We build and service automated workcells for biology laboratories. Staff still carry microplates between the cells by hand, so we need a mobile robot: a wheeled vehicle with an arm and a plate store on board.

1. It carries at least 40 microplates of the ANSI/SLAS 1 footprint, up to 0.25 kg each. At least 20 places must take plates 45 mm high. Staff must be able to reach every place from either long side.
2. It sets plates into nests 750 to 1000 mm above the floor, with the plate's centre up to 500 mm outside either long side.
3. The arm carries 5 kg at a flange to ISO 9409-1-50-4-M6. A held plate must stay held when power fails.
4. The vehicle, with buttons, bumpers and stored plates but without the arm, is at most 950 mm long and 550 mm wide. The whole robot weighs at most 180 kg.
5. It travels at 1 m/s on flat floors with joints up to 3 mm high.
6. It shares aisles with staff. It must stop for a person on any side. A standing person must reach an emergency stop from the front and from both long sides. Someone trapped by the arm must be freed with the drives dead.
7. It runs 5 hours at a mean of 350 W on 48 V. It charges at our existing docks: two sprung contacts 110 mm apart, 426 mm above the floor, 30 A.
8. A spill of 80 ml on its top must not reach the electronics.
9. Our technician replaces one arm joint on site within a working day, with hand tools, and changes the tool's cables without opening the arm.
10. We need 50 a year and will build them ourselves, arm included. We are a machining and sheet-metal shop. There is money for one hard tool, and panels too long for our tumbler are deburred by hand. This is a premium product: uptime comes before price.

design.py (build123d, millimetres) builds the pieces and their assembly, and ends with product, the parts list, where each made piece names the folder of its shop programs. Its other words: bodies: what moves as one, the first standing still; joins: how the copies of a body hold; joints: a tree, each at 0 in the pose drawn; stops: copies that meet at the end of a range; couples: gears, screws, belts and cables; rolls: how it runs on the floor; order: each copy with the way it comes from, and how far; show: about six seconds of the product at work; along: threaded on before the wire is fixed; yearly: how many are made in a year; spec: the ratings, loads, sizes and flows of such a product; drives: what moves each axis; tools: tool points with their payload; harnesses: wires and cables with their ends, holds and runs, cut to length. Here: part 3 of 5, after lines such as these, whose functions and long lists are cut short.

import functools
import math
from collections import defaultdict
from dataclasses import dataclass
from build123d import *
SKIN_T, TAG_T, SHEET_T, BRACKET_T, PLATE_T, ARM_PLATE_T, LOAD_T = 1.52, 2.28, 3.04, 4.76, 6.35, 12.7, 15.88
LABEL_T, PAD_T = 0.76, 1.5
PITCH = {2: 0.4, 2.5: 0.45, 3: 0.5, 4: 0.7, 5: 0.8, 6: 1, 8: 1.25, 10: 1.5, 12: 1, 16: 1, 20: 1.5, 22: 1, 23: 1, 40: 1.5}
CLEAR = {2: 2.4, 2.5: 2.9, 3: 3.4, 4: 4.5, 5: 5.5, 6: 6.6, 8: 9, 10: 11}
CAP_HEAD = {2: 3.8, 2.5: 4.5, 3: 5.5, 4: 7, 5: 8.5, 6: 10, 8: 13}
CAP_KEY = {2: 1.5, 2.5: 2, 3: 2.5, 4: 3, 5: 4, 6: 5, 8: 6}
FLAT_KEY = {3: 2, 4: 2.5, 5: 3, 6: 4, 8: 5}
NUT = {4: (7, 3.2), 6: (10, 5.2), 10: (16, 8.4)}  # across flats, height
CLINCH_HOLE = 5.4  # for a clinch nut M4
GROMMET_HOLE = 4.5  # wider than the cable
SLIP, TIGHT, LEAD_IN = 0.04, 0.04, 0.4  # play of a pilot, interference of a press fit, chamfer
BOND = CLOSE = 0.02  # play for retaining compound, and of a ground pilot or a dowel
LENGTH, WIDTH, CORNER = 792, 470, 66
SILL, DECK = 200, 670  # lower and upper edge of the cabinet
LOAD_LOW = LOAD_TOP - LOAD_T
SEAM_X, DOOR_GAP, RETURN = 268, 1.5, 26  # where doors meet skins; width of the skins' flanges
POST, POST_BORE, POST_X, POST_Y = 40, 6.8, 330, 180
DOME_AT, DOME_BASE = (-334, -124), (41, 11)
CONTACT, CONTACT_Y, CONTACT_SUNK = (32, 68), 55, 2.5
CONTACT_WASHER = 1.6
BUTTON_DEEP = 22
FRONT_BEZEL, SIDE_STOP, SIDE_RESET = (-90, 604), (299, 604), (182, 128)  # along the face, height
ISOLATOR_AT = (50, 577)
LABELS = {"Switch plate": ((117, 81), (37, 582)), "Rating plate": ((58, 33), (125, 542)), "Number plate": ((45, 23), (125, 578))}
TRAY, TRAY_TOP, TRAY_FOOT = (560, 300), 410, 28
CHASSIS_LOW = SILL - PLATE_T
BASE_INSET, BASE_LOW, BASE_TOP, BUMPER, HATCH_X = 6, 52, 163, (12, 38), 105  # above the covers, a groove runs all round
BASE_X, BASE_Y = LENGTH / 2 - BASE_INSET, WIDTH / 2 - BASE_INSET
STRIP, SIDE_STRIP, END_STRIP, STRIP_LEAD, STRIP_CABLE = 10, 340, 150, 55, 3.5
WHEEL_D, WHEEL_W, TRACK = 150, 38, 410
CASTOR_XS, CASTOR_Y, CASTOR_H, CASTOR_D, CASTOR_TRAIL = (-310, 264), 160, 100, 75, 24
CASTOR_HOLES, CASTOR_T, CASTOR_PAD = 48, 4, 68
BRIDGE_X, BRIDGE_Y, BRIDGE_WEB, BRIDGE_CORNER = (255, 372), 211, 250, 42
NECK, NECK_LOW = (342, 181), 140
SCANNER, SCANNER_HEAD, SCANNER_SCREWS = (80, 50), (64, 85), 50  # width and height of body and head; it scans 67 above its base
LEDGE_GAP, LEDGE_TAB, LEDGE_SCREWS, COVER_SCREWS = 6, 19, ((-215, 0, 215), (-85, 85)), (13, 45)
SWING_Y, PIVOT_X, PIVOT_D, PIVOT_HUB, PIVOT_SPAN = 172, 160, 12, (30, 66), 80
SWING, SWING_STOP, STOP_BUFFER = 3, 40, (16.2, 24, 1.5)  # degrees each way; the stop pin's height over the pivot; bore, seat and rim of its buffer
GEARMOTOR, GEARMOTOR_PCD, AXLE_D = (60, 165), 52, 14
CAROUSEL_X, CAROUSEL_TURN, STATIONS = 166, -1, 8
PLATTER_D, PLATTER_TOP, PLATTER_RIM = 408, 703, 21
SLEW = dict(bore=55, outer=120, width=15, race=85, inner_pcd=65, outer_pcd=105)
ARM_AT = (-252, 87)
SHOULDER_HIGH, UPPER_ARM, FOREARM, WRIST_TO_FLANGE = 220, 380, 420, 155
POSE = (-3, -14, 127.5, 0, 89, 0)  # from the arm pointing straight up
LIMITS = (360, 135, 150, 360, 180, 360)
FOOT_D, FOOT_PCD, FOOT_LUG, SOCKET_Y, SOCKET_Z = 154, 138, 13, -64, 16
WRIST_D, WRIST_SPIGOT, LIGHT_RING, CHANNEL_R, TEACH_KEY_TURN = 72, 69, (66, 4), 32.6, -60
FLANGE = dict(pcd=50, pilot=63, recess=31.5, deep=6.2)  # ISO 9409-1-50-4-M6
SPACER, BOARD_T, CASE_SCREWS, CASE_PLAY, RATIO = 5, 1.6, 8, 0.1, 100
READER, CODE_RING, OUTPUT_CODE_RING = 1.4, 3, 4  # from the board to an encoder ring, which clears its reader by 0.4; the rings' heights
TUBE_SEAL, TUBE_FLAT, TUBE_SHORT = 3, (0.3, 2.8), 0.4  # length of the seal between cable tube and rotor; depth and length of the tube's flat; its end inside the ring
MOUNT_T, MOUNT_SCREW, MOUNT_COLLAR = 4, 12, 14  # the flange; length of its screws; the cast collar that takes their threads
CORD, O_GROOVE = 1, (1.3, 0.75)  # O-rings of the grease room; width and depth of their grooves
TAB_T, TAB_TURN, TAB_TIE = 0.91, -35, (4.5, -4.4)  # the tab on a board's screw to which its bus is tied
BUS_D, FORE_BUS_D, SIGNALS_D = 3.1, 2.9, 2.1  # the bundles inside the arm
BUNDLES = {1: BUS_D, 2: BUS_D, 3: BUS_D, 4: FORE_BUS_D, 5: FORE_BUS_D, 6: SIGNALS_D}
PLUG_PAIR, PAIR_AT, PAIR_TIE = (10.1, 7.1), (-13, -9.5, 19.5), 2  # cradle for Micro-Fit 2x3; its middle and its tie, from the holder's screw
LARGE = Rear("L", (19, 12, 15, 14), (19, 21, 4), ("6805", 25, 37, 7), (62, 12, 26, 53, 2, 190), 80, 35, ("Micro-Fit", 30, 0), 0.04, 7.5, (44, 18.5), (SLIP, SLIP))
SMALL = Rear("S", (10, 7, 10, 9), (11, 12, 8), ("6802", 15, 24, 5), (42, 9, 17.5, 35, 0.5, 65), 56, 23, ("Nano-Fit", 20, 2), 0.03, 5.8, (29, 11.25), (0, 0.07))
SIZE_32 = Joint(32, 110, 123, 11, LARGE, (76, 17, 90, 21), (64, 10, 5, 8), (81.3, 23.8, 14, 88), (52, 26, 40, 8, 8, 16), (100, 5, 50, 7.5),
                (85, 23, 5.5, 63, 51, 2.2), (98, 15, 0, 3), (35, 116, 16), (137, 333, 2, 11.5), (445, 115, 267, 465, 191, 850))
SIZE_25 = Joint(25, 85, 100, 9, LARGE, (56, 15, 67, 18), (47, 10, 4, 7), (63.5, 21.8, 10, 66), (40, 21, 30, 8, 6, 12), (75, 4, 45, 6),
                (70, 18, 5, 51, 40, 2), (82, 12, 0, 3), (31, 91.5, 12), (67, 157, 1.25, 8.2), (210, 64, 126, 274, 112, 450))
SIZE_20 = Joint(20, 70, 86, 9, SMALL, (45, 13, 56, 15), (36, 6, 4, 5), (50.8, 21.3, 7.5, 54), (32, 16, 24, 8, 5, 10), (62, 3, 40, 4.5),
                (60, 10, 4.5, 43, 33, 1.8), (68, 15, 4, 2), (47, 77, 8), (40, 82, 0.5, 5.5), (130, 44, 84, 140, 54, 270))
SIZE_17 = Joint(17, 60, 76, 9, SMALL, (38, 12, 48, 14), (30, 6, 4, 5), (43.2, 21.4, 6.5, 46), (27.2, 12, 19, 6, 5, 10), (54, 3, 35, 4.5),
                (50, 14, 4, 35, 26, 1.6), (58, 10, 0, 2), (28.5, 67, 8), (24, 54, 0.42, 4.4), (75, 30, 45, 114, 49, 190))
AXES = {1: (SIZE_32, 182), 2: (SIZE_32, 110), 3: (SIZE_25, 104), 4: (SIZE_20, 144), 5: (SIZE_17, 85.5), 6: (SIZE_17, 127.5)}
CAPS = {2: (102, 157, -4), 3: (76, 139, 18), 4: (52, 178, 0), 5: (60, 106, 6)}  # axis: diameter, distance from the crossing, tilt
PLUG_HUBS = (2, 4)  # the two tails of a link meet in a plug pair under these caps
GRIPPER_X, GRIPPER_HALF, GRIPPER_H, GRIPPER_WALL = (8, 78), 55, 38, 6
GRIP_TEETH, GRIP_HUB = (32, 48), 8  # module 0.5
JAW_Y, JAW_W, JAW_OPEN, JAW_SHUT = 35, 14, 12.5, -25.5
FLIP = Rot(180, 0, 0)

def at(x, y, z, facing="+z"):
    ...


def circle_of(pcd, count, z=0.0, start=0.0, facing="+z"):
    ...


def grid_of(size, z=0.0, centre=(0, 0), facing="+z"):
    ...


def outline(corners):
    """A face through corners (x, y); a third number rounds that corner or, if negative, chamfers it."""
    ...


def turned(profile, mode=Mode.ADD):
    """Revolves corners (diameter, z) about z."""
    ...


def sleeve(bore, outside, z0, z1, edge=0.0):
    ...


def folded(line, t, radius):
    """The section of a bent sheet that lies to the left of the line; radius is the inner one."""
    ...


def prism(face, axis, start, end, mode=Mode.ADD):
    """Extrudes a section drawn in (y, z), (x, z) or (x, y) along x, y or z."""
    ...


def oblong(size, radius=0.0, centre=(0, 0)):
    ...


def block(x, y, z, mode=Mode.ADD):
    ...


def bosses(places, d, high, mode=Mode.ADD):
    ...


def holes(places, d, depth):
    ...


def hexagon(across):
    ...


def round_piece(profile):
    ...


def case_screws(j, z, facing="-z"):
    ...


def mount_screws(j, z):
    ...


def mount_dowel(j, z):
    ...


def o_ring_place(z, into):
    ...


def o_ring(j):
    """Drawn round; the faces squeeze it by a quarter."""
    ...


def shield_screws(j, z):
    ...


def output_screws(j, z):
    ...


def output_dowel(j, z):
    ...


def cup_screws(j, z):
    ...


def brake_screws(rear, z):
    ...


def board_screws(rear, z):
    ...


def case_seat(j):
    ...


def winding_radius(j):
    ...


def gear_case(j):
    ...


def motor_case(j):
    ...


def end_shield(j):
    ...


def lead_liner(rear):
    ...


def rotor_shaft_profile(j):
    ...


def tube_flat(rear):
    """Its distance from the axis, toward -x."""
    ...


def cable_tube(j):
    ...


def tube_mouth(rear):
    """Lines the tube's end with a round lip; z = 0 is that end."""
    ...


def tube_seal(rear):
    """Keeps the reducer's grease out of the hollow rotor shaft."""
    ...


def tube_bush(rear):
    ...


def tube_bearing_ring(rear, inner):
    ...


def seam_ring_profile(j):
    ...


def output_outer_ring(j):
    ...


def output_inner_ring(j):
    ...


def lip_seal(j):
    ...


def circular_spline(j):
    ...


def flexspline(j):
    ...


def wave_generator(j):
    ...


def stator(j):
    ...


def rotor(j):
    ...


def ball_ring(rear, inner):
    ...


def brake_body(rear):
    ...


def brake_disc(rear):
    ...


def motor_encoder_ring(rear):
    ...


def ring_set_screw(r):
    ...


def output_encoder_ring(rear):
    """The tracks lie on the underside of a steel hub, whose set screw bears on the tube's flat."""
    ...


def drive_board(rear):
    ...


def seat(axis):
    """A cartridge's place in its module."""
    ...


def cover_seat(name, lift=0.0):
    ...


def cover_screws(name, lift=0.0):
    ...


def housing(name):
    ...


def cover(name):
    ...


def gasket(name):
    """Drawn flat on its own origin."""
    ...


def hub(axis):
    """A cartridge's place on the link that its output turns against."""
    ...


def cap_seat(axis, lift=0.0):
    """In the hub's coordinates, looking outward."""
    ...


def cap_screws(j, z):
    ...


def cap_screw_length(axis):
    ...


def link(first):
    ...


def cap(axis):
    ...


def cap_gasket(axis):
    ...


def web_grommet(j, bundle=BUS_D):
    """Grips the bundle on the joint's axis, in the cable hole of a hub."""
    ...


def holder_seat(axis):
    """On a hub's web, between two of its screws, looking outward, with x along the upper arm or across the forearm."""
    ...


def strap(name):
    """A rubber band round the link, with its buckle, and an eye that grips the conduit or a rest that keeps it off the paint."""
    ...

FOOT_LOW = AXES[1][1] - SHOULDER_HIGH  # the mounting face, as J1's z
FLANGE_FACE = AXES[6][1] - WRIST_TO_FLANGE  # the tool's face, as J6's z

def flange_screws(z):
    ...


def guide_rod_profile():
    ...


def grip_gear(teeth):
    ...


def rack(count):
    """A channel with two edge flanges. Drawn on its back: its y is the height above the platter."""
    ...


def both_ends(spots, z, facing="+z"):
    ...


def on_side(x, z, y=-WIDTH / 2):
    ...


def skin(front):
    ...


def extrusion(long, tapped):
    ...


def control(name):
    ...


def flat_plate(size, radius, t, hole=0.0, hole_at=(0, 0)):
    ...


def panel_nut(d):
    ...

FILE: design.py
def scanner_screws(z, facing="+z", centre=NECK):
    return [Pos(*centre) * p for p in circle_of(SCANNER_SCREWS, 2, z, -45, facing)]


def castor_screws(z, centre=(0, 0), facing="+z"):
    return grid_of((CASTOR_HOLES, CASTOR_HOLES), z, centre, facing)


def make_castor_bridge():
    """Carries the front castors and a scanner; drawn at the +x end."""
    t, (web, nose), y = PLATE_T, BRIDGE_X, BRIDGE_Y
    flat = web + 2.5 * t
    with BuildPart() as bridge:
        prism(outline([(flat, -y, 5), (nose, -y, BRIDGE_CORNER), (nose, y, BRIDGE_CORNER), (flat, y, 5)]), "z", CASTOR_H, CASTOR_H + t)
        prism(folded([(web, CHASSIS_LOW), (web, CASTOR_H), (flat + 1, CASTOR_H)], t, 1.5 * t), "y", -BRIDGE_WEB / 2, BRIDGE_WEB / 2)
        for side in (-1, 1):
            holes(castor_screws(CASTOR_H + t, (-CASTOR_XS[0], side * CASTOR_Y)), 6, t)
        holes(scanner_screws(CASTOR_H + t), CLEAR[5], t)
    return bridge.part


def make_scanner_shelf():
    back, nose = NECK[0] - SCANNER[0] / 2, BRIDGE_X[1]
    with BuildPart() as shelf:
        prism(outline([(back, 70, 5), (nose, 70, 5), (nose, BRIDGE_Y, BRIDGE_CORNER), (back, BRIDGE_Y, 5)]), "z", 0, PLATE_T)
        holes(scanner_screws(PLATE_T), CLEAR[5], PLATE_T)
    return shelf.part


def ledge_screws(out=0.0):
    """Those in the near side's wall, and those in the rear end's."""
    z = BASE_TOP + LEDGE_TAB / 2
    return [at(x, -NECK[1] - out, z, "-y") for x in LEDGE_SCREWS[0]], [at(NECK[0] + out, y, z, "+x") for y in LEDGE_SCREWS[1]]


def cover_fixings(sunk=0.0):
    """The screws of the near hatch, those of the base covers beside it, and those in the rear end."""
    z, (edge, y) = BASE_TOP - LEDGE_TAB + 7, COVER_SCREWS
    beside = lambda x: [at(side * x, sunk - BASE_Y, z, "-y") for side in (-1, 1)]
    return beside(HATCH_X - edge), beside(HATCH_X + edge), [at(BASE_X - sunk, side * y, z, "+x") for side in (-1, 1)]


LIGHT_WAYS = {"Side wall": at(STRIP_LEAD, -NECK[1], CHASSIS_LOW - 8, "-y"), "End wall": at(NECK[0], STRIP_LEAD, CHASSIS_LOW - 8, "+x")}


def make_side_wall():
    """The back of the groove on the near side, and the chassis' long beam."""
    y, t = -NECK[1], SHEET_T
    with BuildPart() as wall:
        block((SCANNER[0] / 2 + 3 - NECK[0], NECK[0]), (y, y + t), (NECK_LOW, CHASSIS_LOW))
        prism(oblong((70, 15), 6, (SIDE_RESET[0] + 28, NECK_LOW + 12.5)), "y", y, y + t, Mode.SUBTRACT)
        holes([LIGHT_WAYS["Side wall"]], STRIP_CABLE + GROMMET_HOLE, t)
        holes(ledge_screws()[0], 4, t)
    return wall.part


def make_end_wall():
    x, t = NECK[0], SHEET_T
    with BuildPart() as wall:
        block((x - t, x), (t - NECK[1], NECK[1] - SCANNER[0] / 2 - 3), (CASTOR_H + PLATE_T, CHASSIS_LOW))
        holes([LIGHT_WAYS["End wall"]], STRIP_CABLE + GROMMET_HOLE, t)
        holes(ledge_screws()[1], 4, t)
    return wall.part


def make_ledge():
    """The floor of the groove along the near side and the rear end, from scanner to scanner; covers and hatch hang on it."""
    t, top, low, (nx, ny) = SKIN_T, BASE_TOP, BASE_TOP - SKIN_T, NECK
    x, y, side_tab, end_tab = BASE_X - t, BASE_Y - t, HATCH_X + 2 * COVER_SCREWS[0], COVER_SCREWS[1] + COVER_SCREWS[0]
    with BuildPart() as ledge:
        prism(oblong((2 * x - 0.6, 2 * y - 0.6), CORNER - BASE_INSET - t - 0.3), "z", low, top)
        prism(outline([(LEDGE_GAP + nx, -ny - LEDGE_GAP, 3), (LEDGE_GAP + nx, ny + LEDGE_GAP - 0.5), (nx + CORNER, ny + CORNER - 0.5), (nx + CORNER, -ny - CORNER),
                       (0.5 - nx - CORNER, -ny - CORNER), (0.5 - nx - LEDGE_GAP, -ny - LEDGE_GAP)]), "z", low, top, Mode.INTERSECT)
        holes(both_ends([NECK], top), SCANNER_HEAD[0] + 3, t)
        block((-side_tab - 2, side_tab + 2), (-y, 5 - y), (low, top), Mode.SUBTRACT)
        block((x - 5, x), (-end_tab - 2, end_tab + 2), (low, top), Mode.SUBTRACT)
        prism(folded([(6 - y, top), (-y, top), (-y, top - LEDGE_TAB)], t, t), "x", -side_tab, side_tab)
        prism(folded([(x, top - LEDGE_TAB), (x, top), (x - 6, top)], t, t), "y", -end_tab, end_tab)
        for spot in LEDGE_SCREWS[0]:
            prism(folded([(-ny - LEDGE_GAP - 1, low), (-ny, low), (-ny, top + LEDGE_TAB)], t, t), "x", spot - 20, spot + 20)
        for spot in LEDGE_SCREWS[1]:
            prism(folded([(nx, top + LEDGE_TAB), (nx, low), (nx + LEDGE_GAP + 1, low)], t, t), "y", spot - 20, spot + 20)
        holes(sum(ledge_screws(t), []), CLEAR[4], t)
        holes(sum(cover_fixings(t), []), CLINCH_HOLE, t)
    return ledge.part


def make_pivot_lug():
    """About the pivot; its top edge is welded under the chassis plate."""
    t, top = BRACKET_T, CHASSIS_LOW - WHEEL_D / 2
    with BuildPart() as lug:
        prism(outline([(-19, -19, 10), (19, -19, 10), (19, top), (-40, top)]), "y", -t / 2, t / 2)
        holes([at(0, t / 2, z, "+y") for z in (0, SWING_STOP)], PIVOT_D, t)
    return lug.part


def gearmotor_screws(y):
    return [at(0, y, 0, "+y") * p for p in circle_of(GEARMOTOR_PCD, 4, 0, 45)]


def make_swing_arm():
    """About the wheel's axis, with the middle of its thickness at y = 0; its tail reaches over the castor."""
    t, pad, tail, knee = PLATE_T, CASTOR_H + PLATE_T - WHEEL_D / 2, CASTOR_XS[1] + CASTOR_PAD / 2, CASTOR_XS[1] - 55
    with BuildPart() as arm:
        prism(outline([(-38, -38, 20), (40, -38, 20), (PIVOT_X + 22, -25, 25), (knee, pad, 12), (tail, pad), (tail, pad + 10, 4), (knee, pad + 29, 30),
                       (PIVOT_X - 20, SWING_STOP + 21, 20), (20, 38, 20), (-38, 38, 20)]), "y", -t / 2, t / 2)
        holes([at(0, t / 2, 0, "+y")], 40.3, t)
        holes([at(PIVOT_X, t / 2, 0, "+y")], PIVOT_HUB[0] + 0.3, t)
        holes([at(PIVOT_X, t / 2, SWING_STOP, "+y")], STOP_BUFFER[1], t)
        holes(gearmotor_screws(t / 2), CLEAR[5], t)
    return arm.part


def make_stop_buffer():
    (bore, seat, rim), half = STOP_BUFFER, PLATE_T / 2
    return round_piece([(bore, half + rim, 1), (seat + 5, half + rim, 1), (seat + 5, half), (seat, half), (seat, -half), (seat + 2, -half), (seat - 1, -half - 3), (bore, -half - 3, 1)])


def make_castor_pad():
    with BuildPart() as pad:
        prism(oblong((CASTOR_PAD, CASTOR_PAD), 6), "z", 0, PLATE_T)
        holes(castor_screws(PLATE_T), 6, PLATE_T)
    return pad.part


def pivot_hub_profile():
    return sleeve(16, PIVOT_HUB[0], -PIVOT_HUB[1] / 2, PIVOT_HUB[1] / 2, 0.5)


def make_gearmotor():
    """Its flange is z = 0."""
    wide, long = GEARMOTOR
    with BuildPart() as motor:
        turned([(AXLE_D + 0.1, -15), (0, -15), (0, -60), (wide + 2, -60), (wide + 2, 0, -0.5), (40, 0), (40, 3), (AXLE_D + 0.1, 3)])
        prism(oblong((wide, wide), -8), "z", -long, -60)
        holes(circle_of(GEARMOTOR_PCD, 4, 0, 45), 5, 12)
    return motor.part


AXLE_SHOULDER, AXLE_END = (TRACK - WHEEL_W) / 2 - SWING_Y, TRACK / 2 - SWING_Y + 9


def make_gearmotor_shaft():
    with BuildPart() as shaft:
        turned([(0, -14.5), (AXLE_D, -14.5), (AXLE_D, 3.2), (20, 3.2), (20, AXLE_SHOULDER), (AXLE_D - 0.02, AXLE_SHOULDER),
                (AXLE_D - 0.02, AXLE_END - 0.5, -0.5), (0, AXLE_END - 0.5)])
        block((4, 9), (-2.5, 2.5), (AXLE_SHOULDER + 2, AXLE_END - 3))  # key 5 x 5
        holes([Pos(0, 0, AXLE_END)], 5, 14)
    return shaft.part


def make_drive_wheel():
    far = AXLE_SHOULDER + WHEEL_W
    with BuildPart() as wheel:
        turned([(AXLE_D, AXLE_SHOULDER, -0.5), (WHEEL_D, AXLE_SHOULDER, 5), (WHEEL_D, far, 5), (WHEEL_D - 34, far), (WHEEL_D - 40, AXLE_END), (AXLE_D, AXLE_END)])
        block((4, 9.3), (-2.5, 2.5), (0, far), Mode.SUBTRACT)
    return wheel.part


def make_castor_plate():
    with BuildPart() as plate:
        prism(oblong((62, 62), 6), "z", -CASTOR_T, 0)
        bosses([at(0, 0, 0, "-z")], 46, 10)
        holes(castor_screws(0), CLEAR[6], CASTOR_T)
    return plate.part

def make_castor_fork():
    axle = CASTOR_D / 2 - CASTOR_H
    with BuildPart() as fork:
        bosses([at(0, 0, -10, "-z")], 50, 7)
        prism(outline([(-18, -17), (22, -17), (CASTOR_TRAIL + 11, axle - 10, 8), (CASTOR_TRAIL - 6, axle - 10, 8)]), "y", -16.5, 16.5)
        block((-40, 60), (-13.5, 13.5), (-CASTOR_H, -20), Mode.SUBTRACT)
        bosses([at(CASTOR_TRAIL, -17.5, axle, "+y")], 8, 35)
    return fork.part


def make_laser_scanner():
    """It looks toward +x +y."""
    half, high, (d, top) = SCANNER[0] / 2, SCANNER[1], SCANNER_HEAD
    with BuildPart() as scanner:
        prism(outline([(-half, -half, 6), (half, -half, 6), (half, half, half), (-half, half, 6)]), "z", 0, high)
        turned([(0, high), (d - 2, high), (d + 6, top - 6), (d + 6, top, 2), (0, top)])
        holes(scanner_screws(0, "-z", (0, 0)), 5, 8)
    return scanner.part


def make_base_cover():
    x, y, t, seam = BASE_X, BASE_Y, SKIN_T, HATCH_X + 1
    _, (far, near), ends = cover_fixings()
    with BuildPart() as shell:
        prism(folded([(seam, -y), (x, -y), (x, y), (seam, y)], t, CORNER - BASE_INSET - t), "z", BASE_LOW, BASE_TOP)
        holes([near, Rot(0, 0, 180) * far, *ends], 4.8, t)
        holes([on_side(*SIDE_RESET, -y)], 22.3, t)
    return shell.part


def make_wheel_hatch():
    with BuildPart() as hatch:
        prism(folded([(-NECK[1] - LEDGE_GAP, BASE_TOP + SKIN_T), (-BASE_Y, BASE_TOP + SKIN_T), (-BASE_Y, BASE_LOW)], SKIN_T, SKIN_T), "x", -HATCH_X, HATCH_X)
        holes(cover_fixings()[0], 4.8, SKIN_T)
    return hatch.part


def make_bumper():
    x, y, seam = BASE_X + BUMPER[0], BASE_Y + BUMPER[0], HATCH_X + 1
    with BuildPart() as bumper:
        prism(folded([(seam, -y), (x, -y), (x, y), (seam, y)], BUMPER[0], CORNER - BASE_INSET), "z", BASE_LOW, BASE_LOW + BUMPER[1])
        fillet([e for e in bumper.edges() if e.length > 50], 4)
    return bumper.part


def make_hatch_bumper():
    """Comes off with the hatch."""
    with BuildPart() as bumper:
        block((-HATCH_X, HATCH_X), (-BASE_Y - BUMPER[0], -BASE_Y), (BASE_LOW, BASE_LOW + BUMPER[1]))
        fillet(bumper.edges().filter_by(Axis.X), 4)
    return bumper.part


# ================================================================ standard parts
def screw(kind, d, long):
    tip = [(d, -long, -0.1 * d), (0, -long)]
    head, top, key = {"ISO4762": ([(0, d), (CAP_HEAD[d], d, -0.08 * d), (CAP_HEAD[d], 0), (d, 0)], d, CAP_KEY[d]),
                      "ISO7380": ([(0, 0.55 * d), (0.9 * d, 0.55 * d), (1.9 * d, 0.1 * d), (1.9 * d, 0), (d, 0)], 0.55 * d, FLAT_KEY.get(d)),
                      "ISO10642": ([(0, 0), (2.24 * d, 0), (d, -0.62 * d)], 0, FLAT_KEY.get(d))}[kind]
    with BuildPart() as piece:
        turned(head + tip)
        prism(hexagon(key), "z", top - 0.4 * d, top, Mode.SUBTRACT)
    return piece.part


def set_screw(d, long):
    with BuildPart() as piece:
        turned(sleeve(0, d, -long, 0, 0.1 * d))
        prism(hexagon(0.45 * d), "z", -0.5 * d, 0, Mode.SUBTRACT)
    return piece.part


def nut(d, collar=0):
    with BuildPart() as piece:
        prism(hexagon(NUT[d][0]), "z", 0, NUT[d][1])
        if collar:
            bosses([Pos(0, 0, NUT[d][1])], NUT[d][0] - 1, collar)
        holes([Pos(0, 0, NUT[d][1] + collar)], d, NUT[d][1] + collar)
    return piece.part


def make_pivot_screw():
    with BuildPart() as piece:
        turned([(0, 9), (18, 9, -0.6), (18, 0), (PIVOT_D - 0.05, 0), (PIVOT_D - 0.05, -PIVOT_SPAN), (10, -PIVOT_SPAN), (10, -PIVOT_SPAN - 16, -1), (0, -PIVOT_SPAN - 16)])
        prism(hexagon(6), "z", 4, 9, Mode.SUBTRACT)
    return piece.part


# ================================================================ the pieces of each family
def make_pivot_hub():
    return round_piece(pivot_hub_profile())


def make_pivot_bush():
    return round_piece([(PIVOT_D, -10), (16 + TIGHT, -10, -0.3), (16 + TIGHT, 0), (22, 0), (22, 2), (PIVOT_D, 2)])


def make_large_washer():
    return round_piece(sleeve(5.3, 20, 0, 1.5))


def make_lock_nut_m10():
    return nut(10, 3)


def make_castor_wheel():
    return round_piece([(8.1, -13.3), (20, -13.3), (22, -12), (CASTOR_D, -12, 5), (CASTOR_D, 12, 5), (22, 12), (20, 13.3), (8.1, 13.3)])


def make_clinch_nut_m4():
    return round_piece([(4, -0.9), (5.4, -0.9), (5.4, 0), (7.9, 0), (7.9, 2), (4, 2)])


def make_distributor():
    return control("Distributor")


def make_contactor_unit():
    return control("Contactor unit")


def make_converter():
    return control("Converter")


def make_wheel_drive():
    return control("Wheel drive")


def make_arm_controller():
    return control("Arm controller")


def make_safety_controller():
    return control("Safety controller")


def make_computer():
    return control("Computer")


def make_frame_rail():
    return extrusion(2 * POST_X - POST, False)


def make_frame_post():
    return extrusion(LOAD_LOW - SILL, True)


def make_set_screw_m3x4():
    return set_screw(3, 4)


def make_panel_nut_m12():
    return panel_nut(12)


def make_home_sensor():
    return round_piece(sleeve(0, 12, -35, 0, 0.3))


def make_reset_button():
    return round_piece([(0, -BUTTON_DEEP), (19, -BUTTON_DEEP), (19, -14), (22, -14), (22, 0), (25, 0), (25, 2.5, -1), (0, 2.5)])


def make_stop_button():
    return round_piece([(0, -BUTTON_DEEP), (19, -BUTTON_DEEP), (19, -14), (22, -14), (22, 0), (26, 0), (26, 3), (18, 3), (18, 6), (33, 6), (33, 13, 4), (0, 13)])


def make_release_key():
    with BuildPart() as switch:
        add(make_reset_button())
        prism(outline([(-4, 2), (4, 2), (4, 5), (9, 5, 2), (9, 12, 3), (-9, 12, 3), (-9, 5, 2), (-4, 5)]), "x", -1.2, 1.2)
    return switch.part


def make_panel_nut_m22():
    return panel_nut(22)


def make_end_light():
    return flat_plate((STRIP, END_STRIP), 2, STRIP)


def make_side_light():
    return flat_plate((SIDE_STRIP, STRIP), 2, STRIP)


def make_charging_contact():
    return flat_plate(CONTACT, 3.5, SHEET_T, 6)


def make_stud_m6x25():
    return round_piece(sleeve(0, 6, 0, 25))


def make_washer_m6():
    return round_piece(sleeve(6.4, 18, 0, CONTACT_WASHER))


def make_nut_m6():
    return nut(6)


def make_front_skin():
    return skin(True)


def make_start_button():
    return make_reset_button()


def make_switch_plate():
    return flat_plate(LABELS["Switch plate"][0], 2, LABEL_T, 40.4, (LABELS["Switch plate"][1][0] - ISOLATOR_AT[0], ISOLATOR_AT[1] - LABELS["Switch plate"][1][1]))


def make_rating_plate():
    return flat_plate(LABELS["Rating plate"][0], 2, LABEL_T)


def make_number_plate():
    return flat_plate(LABELS["Number plate"][0], 2, LABEL_T)


def make_panel_nut_m40():
    return panel_nut(40)


def make_rear_skin():
    return skin(False)


def make_deck_seal():
    """A bead of sealant between the deck and the slewing ring"""
    return round_piece(sleeve(SLEW["outer"] + BOND, SLEW["outer"] + 2 - BOND, 0, SHEET_T))


def make_stud_m4x10():
    return round_piece(sleeve(0, 4, 0, 10))


def make_dome_lamp():
    d, high = DOME_BASE
    return round_piece([(0, -22), (12, -22), (12, 0), (d - 2, 0), (d - 2, 2), (d, 2, -0.5), (d, high), (0, high)])


def make_dome_lens():
    return round_piece([(0, DOME_BASE[1]), (44, DOME_BASE[1], 1), (44, 35, 21), (0, 35)])


def make_deck_camera_face():
    return round_piece([(0, 0), (37, 0), (37, 2.5, -1.5), (12, 2.5), (10, 1), (0, 1)])


def make_rack_upright_12():
    return rack(12)


def make_shelf_screw():
    return screw("ISO7380", 3, 12)


def make_rack_upright_6():
    return rack(6)


def make_dowel_6x16():
    return round_piece(sleeve(0, 6, 0, 16, 0.6))


def make_shoulder_housing():
    return housing("Shoulder")


def make_rotor_shaft_32():
    return round_piece(rotor_shaft_profile(SIZE_32))


def make_rotor_32():
    return rotor(SIZE_32)


def make_bearing_inner_ring_l():
    return ball_ring(LARGE, True)


def make_bearing_outer_ring_l():
    return ball_ring(LARGE, False)


def make_output_ring_32():
    return output_inner_ring(SIZE_32)


def make_output_bearing_32():
    return output_outer_ring(SIZE_32)


def make_lip_seal_32():
    return lip_seal(SIZE_32)


def make_flexspline_32():
    return flexspline(SIZE_32)


def make_gear_case_32():
    return gear_case(SIZE_32)


def make_dowel_3x10():
    return round_piece(sleeve(0, 3, 0, 10, 0.3))


def make_motor_case_32():
    return motor_case(SIZE_32)


def make_stator_32():
    return stator(SIZE_32)


def make_end_shield_32():
    return end_shield(SIZE_32)


def make_lead_liner_l():
    return lead_liner(LARGE)


def make_wave_generator_32():
    return wave_generator(SIZE_32)


def make_circular_spline_32():
    return circular_spline(SIZE_32)


def make_brake_l():
    return brake_body(LARGE)


def make_brake_disc_l():
    return brake_disc(LARGE)


def make_motor_encoder_ring_l():
    return motor_encoder_ring(LARGE)


def make_cable_tube_32():
    return cable_tube(SIZE_32)


def make_o_ring_32():
    return o_ring(SIZE_32)


def make_tube_seal_l():
    return tube_seal(LARGE)


def make_tube_bearing_inner_ring():
    return tube_bearing_ring(LARGE, True)


def make_tube_bearing_outer_ring():
    return tube_bearing_ring(LARGE, False)


def make_tube_mouth_l():
    return tube_mouth(LARGE)


def make_tube_mouth_s():
    return tube_mouth(SMALL)


def make_tube_seal_s():
    return tube_seal(SMALL)


def make_tube_bush_s():
    return tube_bush(SMALL)


def make_board_spacer():
    return round_piece(sleeve(2.7, 4.5, 0, SPACER))


def make_drive_board_l():
    return drive_board(LARGE)


def make_output_encoder_ring_l():
    return output_encoder_ring(LARGE)


def make_seam_ring_32():
    return round_piece(seam_ring_profile(SIZE_32))


def make_arm_socket():
    return round_piece([(0, -10), (20, -10), (20, 0), (27, 0), (27, 4), (23, 4), (23, 14), (0, 14)])


def make_upper_arm():
    return link(2)


def make_web_grommet_32():
    return web_grommet(SIZE_32)


def make_elbow_housing():
    return housing("Elbow")


def make_rotor_shaft_20():
    return round_piece(rotor_shaft_profile(SIZE_20))


def make_rotor_20():
    return rotor(SIZE_20)


def make_bearing_inner_ring_s():
    return ball_ring(SMALL, True)


def make_bearing_outer_ring_s():
    return ball_ring(SMALL, False)


def make_output_ring_20():
    return output_inner_ring(SIZE_20)


def make_output_bearing_20():
    return output_outer_ring(SIZE_20)


def make_lip_seal_20():
    return lip_seal(SIZE_20)


def make_flexspline_20():
    return flexspline(SIZE_20)


def make_gear_case_20():
    return gear_case(SIZE_20)


def make_motor_case_20():
    return motor_case(SIZE_20)


def make_stator_20():
    return stator(SIZE_20)


def make_end_shield_20():
    return end_shield(SIZE_20)


def make_lead_liner_s():
    return lead_liner(SMALL)


def make_wave_generator_20():
    return wave_generator(SIZE_20)


def make_circular_spline_20():
    return circular_spline(SIZE_20)


def make_brake_s():
    return brake_body(SMALL)


def make_brake_disc_s():
    return brake_disc(SMALL)


def make_motor_encoder_ring_s():
    return motor_encoder_ring(SMALL)


def make_cable_tube_20():
    return cable_tube(SIZE_20)


def make_o_ring_20():
    return o_ring(SIZE_20)


def make_drive_board_s():
    return drive_board(SMALL)


def make_output_encoder_ring_s():
    return output_encoder_ring(SMALL)


def make_seam_ring_20():
    return round_piece(seam_ring_profile(SIZE_20))


def make_rotor_shaft_25():
    return round_piece(rotor_shaft_profile(SIZE_25))


def make_rotor_25():
    return rotor(SIZE_25)


def make_output_ring_25():
    return output_inner_ring(SIZE_25)


def make_output_bearing_25():
    return output_outer_ring(SIZE_25)


def make_lip_seal_25():
    return lip_seal(SIZE_25)


def make_flexspline_25():
    return flexspline(SIZE_25)


def make_gear_case_25():
    return gear_case(SIZE_25)


def make_motor_case_25():
    return motor_case(SIZE_25)


def make_stator_25():
    return stator(SIZE_25)


def make_end_shield_25():
    return end_shield(SIZE_25)


def make_wave_generator_25():
    return wave_generator(SIZE_25)


def make_circular_spline_25():
    return circular_spline(SIZE_25)


def make_cable_tube_25():
    return cable_tube(SIZE_25)


def make_o_ring_25():
    return o_ring(SIZE_25)


def make_seam_ring_25():
    return round_piece(seam_ring_profile(SIZE_25))


def make_web_grommet_25():
    return web_grommet(SIZE_25)


def make_forearm():
    return link(4)


def make_web_grommet_20():
    return web_grommet(SIZE_20, FORE_BUS_D)


def make_web_grommet_17():
    return web_grommet(SIZE_17, SIGNALS_D)


def make_wrist_housing():
    return housing("Wrist")


def make_rotor_shaft_17():
    return round_piece(rotor_shaft_profile(SIZE_17))


def make_rotor_17():
    return rotor(SIZE_17)


def make_output_ring_17():
    return output_inner_ring(SIZE_17)


def make_output_bearing_17():
    return output_outer_ring(SIZE_17)


def make_lip_seal_17():
    return lip_seal(SIZE_17)


def make_flexspline_17():
    return flexspline(SIZE_17)


def make_gear_case_17():
    return gear_case(SIZE_17)


def make_motor_case_17():
    return motor_case(SIZE_17)


def make_stator_17():
    return stator(SIZE_17)


def make_end_shield_17():
    return end_shield(SIZE_17)


def make_wave_generator_17():
    return wave_generator(SIZE_17)


def make_circular_spline_17():
    return circular_spline(SIZE_17)


def make_cable_tube_17():
    return cable_tube(SIZE_17)


def make_o_ring_17():
    return o_ring(SIZE_17)


def make_seam_ring_17():
    return round_piece(seam_ring_profile(SIZE_17))


def make_shoulder_gasket():
    return gasket("Shoulder")


def make_shoulder_cover():
    return cover("Shoulder")


def make_elbow_gasket():
    return gasket("Elbow")


def make_elbow_cover():
    return cover("Elbow")


def make_wrist_gasket():
    return gasket("Wrist")


def make_wrist_cover():
    return cover("Wrist")


def make_shoulder_cap_gasket():
    return cap_gasket(2)


def make_shoulder_cap():
    return cap(2)


def make_elbow_cap_gasket():
    return cap_gasket(3)


def make_elbow_cap():
    return cap(3)


def make_forearm_cap_gasket():
    return cap_gasket(4)


def make_forearm_cap():
    return cap(4)


def make_wrist_cap_gasket():
    return cap_gasket(5)


def make_wrist_cap():
    return cap(5)


def make_arm_plug():
    return round_piece([(0, 14), (23, 14), (23, 4), (28, 4, -1), (28, 24, -1), (24, 24), (24, 40), (16, 48), (0, 48)])


def make_dowel_6x12():
    return round_piece(sleeve(0, 6, 0, 12, 0.5))


def make_grip_wheel():
    return grip_gear(GRIP_TEETH[1])


def make_lead_nut():
    return round_piece(sleeve(6, 10 + TIGHT, -JAW_W / 2, JAW_W / 2, 0.3))


def make_jaw_bush():
    return round_piece(sleeve(6, 8 + TIGHT, -JAW_W / 2, JAW_W / 2, 0.2))


def make_guide_rod():
    return round_piece(guide_rod_profile())


def make_grip_pinion():
    return grip_gear(GRIP_TEETH[0])


def make_set_screw_m2x3():
    return set_screw(2, 3)


def make_screw_bush():
    return round_piece(sleeve(4, 7 + TIGHT, 0, 3, 0.2))


def make_gripper_socket():
    """Screws in from outside; z = 0 is the wall's outer face."""
    return round_piece([(0, -GRIPPER_WALL), (12, -GRIPPER_WALL, -0.4), (12, 0), (15, 0), (15, 3, -0.4), (8, 3), (8, 6), (0, 6)])


def make_lower_strap():
    return strap("Lower strap")


def make_upper_strap():
    return strap("Upper strap")


def make_elbow_strap():
    return strap("Elbow strap")


def make_wrist_strap():
    return strap("Wrist strap")


# ================================================================ layout: pieces, copies, joins and order
# Every screw, set screw and plain nut that goes into metal is set with medium threadlocker, but for those that carry current.
PIECES, PLACES, BODIES = {}, defaultdict(list), defaultdict(list, chassis=[])
JOINS, JOINTS, COUPLES, DRIVES, STOPS, GROUPS, ORDER = [], [], [], [], [], [], []
ALU, BENT_ALU, CAST_ALU, STEEL, SHEET_STEEL = "aluminium 6061-T6", "aluminium 5052-H32", "aluminium A356", "mild steel S235", "steel DC01"
WHITE, BLACK, DARK, BRIGHT, GREEN = "white paint", "black plastic", "dark grey paint", "aluminium", "#58f0a0 plastic"


def point(place, x=0.0, y=0.0, z=0.0):
    return [round(v, 4) for v in (place * Pos(x, y, z)).position]


def way(place, x=0.0, y=0.0, z=1.0):
    return [round(v, 7) for v in ((place * Pos(x, y, z)).position - place.position).normalized()]


def tapped(places, d, depth, male=False):
    return [{"male": male, "d": d, "pitch": PITCH[d], "from": point(p), "to": point(p, z=-depth)} for p in places]


def made(name, material, finish):
    PIECES[name] = {"folder": name.lower().replace(" ", "_"), "material": material, "finish": finish}
    return name


def bought(name, what, material, finish, grams, threads=()):
    PIECES[name] = {"bought": what, "material": material, "finish": finish, "grams": grams, **({"threads": threads} if threads else {})}
    return name


def standard(name, what):
    PIECES[name] = {"bought": what}
    return name


def copy_of(name, place, body="chassis"):
    PLACES[name].append(place)
    BODIES[body].append(f"{name}-{len(PLACES[name])}")
    return BODIES[body][-1]


def put(steps, copies, come=None, travel=40):
    steps.append({"put": copies, **({"from": list(come), "travel": travel} if come else {})})
    return copies


def fit(steps, name, place, body="chassis", come=(0, 0, 1), travel=40, join=None):
    """One copy, which comes from that side in its own coordinates; join: (other copy, how)."""
    copy = copy_of(name, place, body)
    put(steps, [copy], steps and way(place, *come), travel)
    if join:
        JOINS.append([copy, *join])
    return copy


def lead_in(steps, copy, place, travel, onward):
    """A fastener that leaves along its axis and then by the moves that onward(its point) gives."""
    steps.append({"put": [copy], "path": [[travel * v for v in way(place)], *onward(*point(place, z=travel))]})


def through_door(x, y, z):
    return [[0, 0, TRAY_TOP + 120 - z], [math.copysign(SEAM_X - 30, x) - x, 0, 0], [0, math.copysign(WIDTH, y) - y, 0]]


def screws(steps, kind, d, long, places, body="chassis", singly=False, onward=None):
    name = standard(f"{dict(ISO4762='Cap', ISO7380='Button', ISO10642='Countersunk')[kind]} screw M{d}x{long}", f"{kind} M{d}x{long}")
    sides = defaultdict(list)
    for k, place in enumerate(places):
        if onward:
            lead_in(steps, copy_of(name, place, body), place, long + 1, onward)
        else:
            sides[tuple(round(v, 5) + 0.0 for v in way(place)), k * singly].append(copy_of(name, place, body))
    for (come, _), copies in sides.items():
        put(steps, copies, come, long + 4)


def clinch_nuts(steps, sheet, places):
    nuts = put(steps, [copy_of(standard("Clinch nut M4", "CLINCH M4"), place) for place in places], way(places[0]), 10)
    JOINS.extend([copy, sheet, "press"] for copy in nuts)


def aside(name, steps):
    GROUPS.append({"group": name, "steps": steps})
    return ["@" + name]


def joint(name, on, moves, place, span=None, kind="hinge", **more):
    JOINTS.append({"name": name, "type": kind, "on": on, "moves": moves, "at": point(place), "axis": way(place), **({"range": span} if span else {}), **more})


def within(place, places):
    return [place * p for p in places]


ARM_FOOT = Pos(*ARM_AT, DECK + ARM_PLATE_T)
SHOULDER = ARM_FOOT * Rot(0, 0, POSE[0]) * Pos(0, 0, SHOULDER_HIGH)
UPPER = SHOULDER * Rot(POSE[1], 0, 0)
ELBOW = UPPER * Pos(0, 0, UPPER_ARM) * Rot(POSE[2], 0, 0)
FORE = ELBOW * Rot(0, 0, POSE[3])
WRIST = FORE * Pos(0, 0, FOREARM) * Rot(POSE[4], 0, 0)
HAND = WRIST * Rot(0, 0, POSE[5])
TOOL = HAND * Pos(0, 0, WRIST_TO_FLANGE) * Rot(0, 0, -90)
CAROUSEL = Pos(CAROUSEL_X, 0, PLATTER_TOP) * Rot(0, 0, CAROUSEL_TURN)
MODULE_AT = {"Shoulder": SHOULDER, "Elbow": ELBOW * FLIP, "Wrist": WRIST * FLIP}
# each axis: the module that holds its cartridge, the body on its output, and where that output lies
CHAIN = {1: ("Shoulder", "chassis", ARM_FOOT * Pos(0, 0, -FOOT_LOW)), 2: ("Shoulder", "upper arm", UPPER * hub(2)), 3: ("Elbow", "upper arm", UPPER * hub(3)),
         4: ("Elbow", "forearm", FORE * hub(4)), 5: ("Wrist", "forearm", FORE * hub(5)), 6: ("Wrist", "tool", HAND * FLIP * seat(6))}
CARTRIDGE_AT = {axis: MODULE_AT[module] * seat(axis) for axis, (module, _, _) in CHAIN.items()}
BOARDS, STATORS, BRAKES, FLANGED, TABS, MOUTHS, GROMMETS, HOLDERS = ({} for _ in range(8))
FRONT, BACK = (0, 0, -1), (0, 0, 1)


def tab_place(axis):
    j = AXES[axis][0]
    return CARTRIDGE_AT[axis] * board_screws(j.rear, j.board + BOARD_T + SPACER)[0] * Rot(0, 0, TAB_TURN)


def lay_cartridge(axis):
    j, (module, link_body, out), here, steps = AXES[axis][0], CHAIN[axis], CARTRIDGE_AT[axis], []
    rear, n, body, spins = j.rear, j.size, module.lower(), f"J{axis} rotor"
    motor = f"frameless torque motor {j.motor[0]} x {j.motor[1]}, bore {j.motor[4]}, {j.ratings[2]} N m, 48 V"
    gear = f"strain wave reducer, cup component set {n} with hollow wave generator, {RATIO} to 1, {j.ratings[0]} N m"
    roller = f"crossed roller output bearing for cup set {n}, {rear.tube[0]} x {j.od} x {j.bearing[3]}, with lip seal"
    brake = f"thin spring-applied brake {rear.brake[4]} N m, 48 V 6 W, bore {rear.bearing[1] - 1}"
    ball = f"ball bearing {rear.bearing[0]}-2RS"

    def bearing(steps, z, come, shaft):
        place, heavy = here * Pos(0, 0, z), 3 if rear is LARGE else 1
        rings = [copy_of(bought(f"Bearing inner ring {rear.name}", ball, "bearing steel", "ground steel", 2.5 * heavy), place, spins),
                 copy_of(bought(f"Bearing outer ring {rear.name}", ball, "bearing steel", "ground steel", 4.5 * heavy), place, body)]
        JOINS.append([put(steps, rings, way(here, *come))[0], shaft, "press"])
        return rings[1]

    spindle = []
    shaft = fit(spindle, made(f"Rotor shaft {n}", "steel C45", "bright steel"), here, spins)
    shaft_end, size = here * Pos(0, 0, j.board - READER), f"{rear.tube[2]} x {rear.steady[1]} x {rear.steady[2]}"
    if rear is SMALL:
        fit(spindle, bought("Tube bush S", f"PTFE-lined wrapped bush {size}", "bronze", "bronze", 1.9), shaft_end, spins, join=(shaft, "press"))
    magnets = fit(spindle, bought(f"Rotor {n}", motor, "steel and magnets", "nickel", j.grams[4]), here, spins, travel=70, join=(shaft, "glue"))
    outer_rings = bearing(spindle, j.front_bearing, FRONT, shaft), bearing(spindle, j.rear_bearing, BACK, shaft)

    output = []
    threads = tapped(output_screws(j, 0), j.output[2], j.bearing[1] - 2) + tapped(cup_screws(j, j.bearing[1]), j.boss[4], j.boss[5] - 1)
    ring, _, _ = put(output, [copy_of(bought(f"Output ring {n}", roller, "bearing steel", "ground steel", j.grams[5] / 2, threads), out, link_body),
                              copy_of(bought(f"Output bearing {n}", roller, "bearing steel", "ground steel", j.grams[5] / 2), here, body),
                              copy_of(bought(f"Lip seal {n}", roller, "rubber NBR", "black rubber", 2), here, body)])
    tube = fit(output, made(f"Cable tube {n}", "stainless steel 303", "stainless steel"), here, link_body, FRONT, 140, (ring, "press"))  # with sealing compound
    cup = fit(output, bought(f"Flexspline {n}", gear, "alloy steel", "bright steel", j.grams[1]), out, link_body)
    screws(output, "ISO4762", *j.boss[4:], within(out, cup_screws(j, j.bearing[1] + 3)), link_body)
    seal = bought(f"O-ring {n}", f"O-ring {j.cup[3] + 1} x {CORD}, NBR 70", "rubber NBR", "black rubber", round(j.cup[3] / 320, 2))
    fit(output, seal, here * o_ring_place(j.bearing[3], -1), body, travel=60)
    gear_housing = fit(output, made(f"Gear case {n}", ALU, BRIGHT), here, body, travel=60)
    fit(output, standard("Dowel 3x10", "ISO2338 3x10"), out * output_dowel(j, -5)[0], link_body, FRONT, join=(ring, "press"))

    case = fit(steps, made(f"Motor case {n}", ALU, BRIGHT), here, body)
    STATORS[axis] = fit(steps, bought(f"Stator {n}", motor, "electrical steel and copper", "copper", j.grams[3]), here, body, travel=60, join=(case, "glue"))
    put(steps, aside(f"J{axis} spindle", spindle), way(here), 80)
    shield = fit(steps, made(f"End shield {n}", ALU, BRIGHT), here, body)
    name = bought(f"Lead liner {rear.name}", f"insulating bush for a {rear.lead_hole} mm hole", "PA6", "white plastic", 0.05)
    fit(steps, name, here * Pos(-winding_radius(j), 0, j.brake), body, join=(shield, "glue"))
    JOINS.extend([[outer_rings[0], case, "glue"], [outer_rings[1], shield, "glue"]])  # retaining compound
    screws(steps, "ISO4762", j.body[3], 8, within(here, shield_screws(j, j.brake)), body)
    # Brake hub and wave generator are pressed on while both ends of the shaft are free to be backed up, so no force passes the balls.
    threads, seat_z = tapped(board_screws(rear, rear.brake[1]), 2.5, 7), here * Pos(0, 0, j.brake)
    BRAKES[axis], disc = put(steps, [copy_of(bought(f"Brake {rear.name}", brake, "steel", "blackened steel", rear.brake[5] * 0.85, threads), seat_z, body),
                                     copy_of(bought(f"Brake disc {rear.name}", brake, "steel", "grey steel", rear.brake[5] * 0.15), seat_z, spins)], way(here))
    JOINS.append([disc, shaft, "press"])  # only its hub is pressed on; the disc floats on the hub's spline
    screws(steps, "ISO4762", 2.5, 10, within(here, brake_screws(rear, j.brake + 6.2)), body)
    wave = fit(steps, bought(f"Wave generator {n}", gear, "bearing steel", "bright steel", j.grams[2]), here, spins, FRONT, join=(shaft, "press"))
    name = bought(f"Tube seal {rear.name}", f"shaft seal ring {rear.tube[2]} x {rear.bearing[1] - 1} x {TUBE_SEAL}", "rubber NBR", "black rubber", 1)
    fit(steps, name, here * Pos(0, 0, j.spline - TUBE_SEAL), spins, FRONT, join=(wave, "press"))
    spline = []  # grease keeps its O-rings in their grooves
    fit(spline, bought(f"Circular spline {n}", gear, "cast iron", "grey steel", j.grams[0]), here, body)
    fit(spline, seal, here * o_ring_place(j.spline, 1), body, FRONT)
    fit(spline, seal, here * o_ring_place(j.front, -1), body)
    put(steps, aside(f"J{axis} spline", spline), way(here, *FRONT))
    put(steps, aside(f"J{axis} output", output), way(here, *FRONT), 140)
    screws(steps, "ISO4762", j.case[1], j.case[2], within(here, case_screws(j, case_seat(j))), body)
    FLANGED[axis] = gear_housing if j.face < j.spline else case
    fit(steps, "Dowel 3x10", here * mount_dowel(j, j.face + 4)[0], body, join=(FLANGED[axis], "press"))
    if rear is LARGE:
        what = f"ball bearing 6702-2RS, {size}"
        inner, outer = put(steps, [copy_of(bought("Tube bearing inner ring", what, "bearing steel", "ground steel", 1.3), shaft_end, link_body),
                                   copy_of(bought("Tube bearing outer ring", what, "bearing steel", "ground steel", 2.2), shaft_end, spins)], way(here))
        JOINS.append([outer, shaft, "glue"])  # retaining compound: a press fit would pinch so thin a ring
    code = f"magnetic nonius encoder ring {rear.encoder[0]}, 32 and 31 pole pairs, 19 bit"
    name = bought(f"Motor encoder ring {rear.name}", f"{code}, bore {rear.bearing[1] - 1}", "steel and ferrite", "grey steel", 20 if rear is LARGE else 10)
    fit(steps, name, shaft_end, spins, join=(shaft, "glue"))
    if rear is LARGE:
        JOINS.append([inner, tube, "glue"])
    spacer = bought("Board spacer", "spacer sleeve 2.7 x 4.5 x 5", "aluminium", BRIGHT, 0.15)
    put(steps, [copy_of(spacer, p, body) for p in within(here, board_screws(rear, j.brake_end))], way(here))
    BOARDS[axis] = fit(steps, made(f"Drive board {rear.name}", "FR4", "green"), here * Pos(0, 0, j.board), body)
    first, *others = within(here, board_screws(rear, j.board + BOARD_T))
    screws(steps, "ISO4762", 2.5, 12, others, body)
    fit(steps, spacer, first, body)
    TABS[axis] = fit(steps, made("Bus tab", "stainless steel 304", "stainless steel"), tab_place(axis), body)
    screws(steps, "ISO4762", 2.5, 16, [first * Pos(0, 0, SPACER + TAB_T)], body)
    threads = tapped([ring_set_screw(rear.encoder[0] / 2)], 2, (rear.encoder[0] - rear.tube[3]) / 2)
    name = bought(f"Output encoder ring {rear.name}", f"{code}, on a hub with set screw thread, bore {rear.tube[3]}", "steel and ferrite", "grey steel", 38 if rear is LARGE else 16, threads)
    fit(steps, name, here * Pos(0, 0, j.end), link_body)
    fit(steps, standard("Set screw M2x3", "ISO4026 M2x3"), here * Pos(0, 0, j.end) * ring_set_screw(tube_flat(rear) + 3), link_body, travel=rear.encoder[0] / 2)
    name = bought(f"Tube mouth {rear.name}", f"flanged cable bush with round lip for a {rear.tube[1]} mm bore", "acetal (POM)", "white plastic", 0.15 if rear is LARGE else 0.08)
    MOUTHS[axis] = fit(steps, name, out * Pos(0, 0, j.end - TUBE_SHORT), link_body, join=(tube, "press"))

    ends = (link_body, body) if axis % 2 else (body, link_body)
    limit, now = LIMITS[axis - 1], POSE[axis - 1]
    joint(f"J{axis}", *ends, here * (FLIP if axis in (4, 6) else Pos()), [-limit - now, limit - now])
    joint(spins, body, spins, here * (FLIP if axis != 2 else Pos()))
    COUPLES.append({"follows": spins, "drive": f"J{axis}", "ratio": -RATIO, "between": [wave, cup], "unit": True})
    DRIVES.append({"joint": f"J{axis}", "by": [STATORS[axis], magnets], "rated": min(j.ratings[0], round(0.7 * RATIO * j.ratings[2])),
                   "peak": j.ratings[1], "speed": 180, "brake": True})
    return aside(f"J{axis} cartridge", steps)


def seat_cartridge(steps, axis):
    j, here, module = AXES[axis][0], CARTRIDGE_AT[axis], CHAIN[axis][0]
    if f"{module} housing" not in PIECES:
        fit(steps, made(f"{module} housing", CAST_ALU, WHITE), MODULE_AT[module], module.lower())
    put(steps, lay_cartridge(axis), way(here, *FRONT), 120)
    screws(steps, "ISO4762", 3, MOUNT_SCREW, within(here, mount_screws(j, j.flange)), module.lower())
    # three dabs of silicone hold the ring, which is pulled off to reach the screws under it
    fit(steps, made(f"Seam ring {j.size}", ALU, "chrome"), here, module.lower(), FRONT, 70, (FLANGED[axis], "glue"))


def bolt_output(steps, axis):
    j, (_, body, out) = AXES[axis][0], CHAIN[axis]
    screws(steps, "ISO4762", j.output[2], 16 if j.rear is LARGE else 12, within(out, output_screws(j, -j.output[3])), body, True)
    size, bundle = 17 if axis == 6 else max(j.size, 20), BUNDLES[axis]
    what = f"strain relief grommet for a {bundle} mm bundle in a {j.rear.tube[0] + 2} mm hole, {j.output[3]} deep"
    name, web = bought(f"Web grommet {size}", what, "rubber EPDM", "black rubber", 2.5 if j.rear is LARGE else 0.7), {1: "Foot", 6: "Wrist end"}.get(axis, body.capitalize())
    GROMMETS[axis] = fit(steps, name, out, body, FRONT, 70, (web + "-1", "glue"))
    if axis in PLUG_HUBS:
        place = out * holder_seat(axis)
        HOLDERS[axis] = fit(steps, made("Plug holder", "PA12", BLACK), place, body, BACK, 60)
        screws(steps, "ISO4762", 3, 20, [place * Pos(0, 0, PAIR_AT[2] - PLUG_PAIR[1] / 2)], body)


ARM_SOCKET = CHAIN[1][2] * at(0, SOCKET_Y, FOOT_LOW + SOCKET_Z, "-y")

def lay_arm():
    steps = []
    seat_cartridge(steps, 1)
    fit(steps, made("Foot", ALU, WHITE), CHAIN[1][2], come=FRONT, travel=60)
    bolt_output(steps, 1)
    fit(steps, bought("Arm socket", "M23 panel socket, power and bus, thread M20 x 1.5", "brass", "nickel", 45, tapped([Pos()], 20, 10, True)), ARM_SOCKET)
    seat_cartridge(steps, 2)
    for first, name, place in ((2, "Upper arm", UPPER), (4, "Forearm", FORE)):
        put(steps, [copy_of(made(name, CAST_ALU, WHITE), place, name.lower())], way(CHAIN[first][2], *FRONT), 80)
        bolt_output(steps, first)
        module = []
        seat_cartridge(module, first + 2)
        seat_cartridge(module, first + 1)
        put(steps, aside(CHAIN[first + 1][0] + " module", module), way(CHAIN[first + 1][2]), 80)
        bolt_output(steps, first + 1)
    out, light = CHAIN[6][2], "LED light ring 24 V 1 W with teach key, CAN node and bus terminator"
    ring = put(steps, [copy_of(bought("Light ring", light, "PC", GREEN, 6), out, "tool"),
                       copy_of(bought("Teach key", light, "PET", BLACK, 1), out * Rot(0, 0, TEACH_KEY_TURN), "tool")], way(out, *FRONT), 50)
    end = fit(steps, made("Wrist end", ALU, BRIGHT), out, "tool", FRONT, 50)
    JOINS.append([ring[0], end, "glue"])
    bolt_output(steps, 6)
    pinned = []
    flange = fit(pinned, made("Tool flange", ALU, BRIGHT), out, "tool")
    fit(pinned, standard("Dowel 6x12", "ISO2338 6x12"), TOOL * Pos(-FLANGE["pcd"] / 2, 0, -7), "tool", join=(flange, "press"))
    put(steps, aside("tool flange", pinned), way(out, *FRONT))
    screws(steps, "ISO4762", 4, 25, within(out, flange_screws(FLANGE_FACE + 4.2)), "tool")
    for name, place in MODULE_AT.items():
        fit(steps, made(f"{name} gasket", "foam", "black rubber"), place * cover_seat(name), name.lower())
        fit(steps, made(f"{name} cover", "PA12", "#23252b paint"), place, name.lower(), (1, 0, 1))
        screws(steps, "ISO7380", 3, 8, within(place, cover_screws(name, 3)), name.lower())
    for axis, name in zip(CAPS, ("Shoulder cap", "Elbow cap", "Forearm cap", "Wrist cap")):
        j, (_, body, out), long = AXES[axis][0], CHAIN[axis], cap_screw_length(axis)
        fit(steps, made(f"{name} gasket", "foam", "black rubber"), out * cap_seat(axis), body)
        fit(steps, made(name, "PA12", "black paint"), out, body, FRONT, 70)
        screws(steps, "ISO4762", 3, long, within(out, cap_screws(j, 4.5 - j.output[3] - long)), body)
    return aside("arm", steps)


def on_cheek(side, x, z, out=0.0):
    """On the gripper's side, looking outward."""
    return TOOL * at(x, side * (GRIPPER_HALF + SHEET_T + out), z, "+y" if side > 0 else "-y")
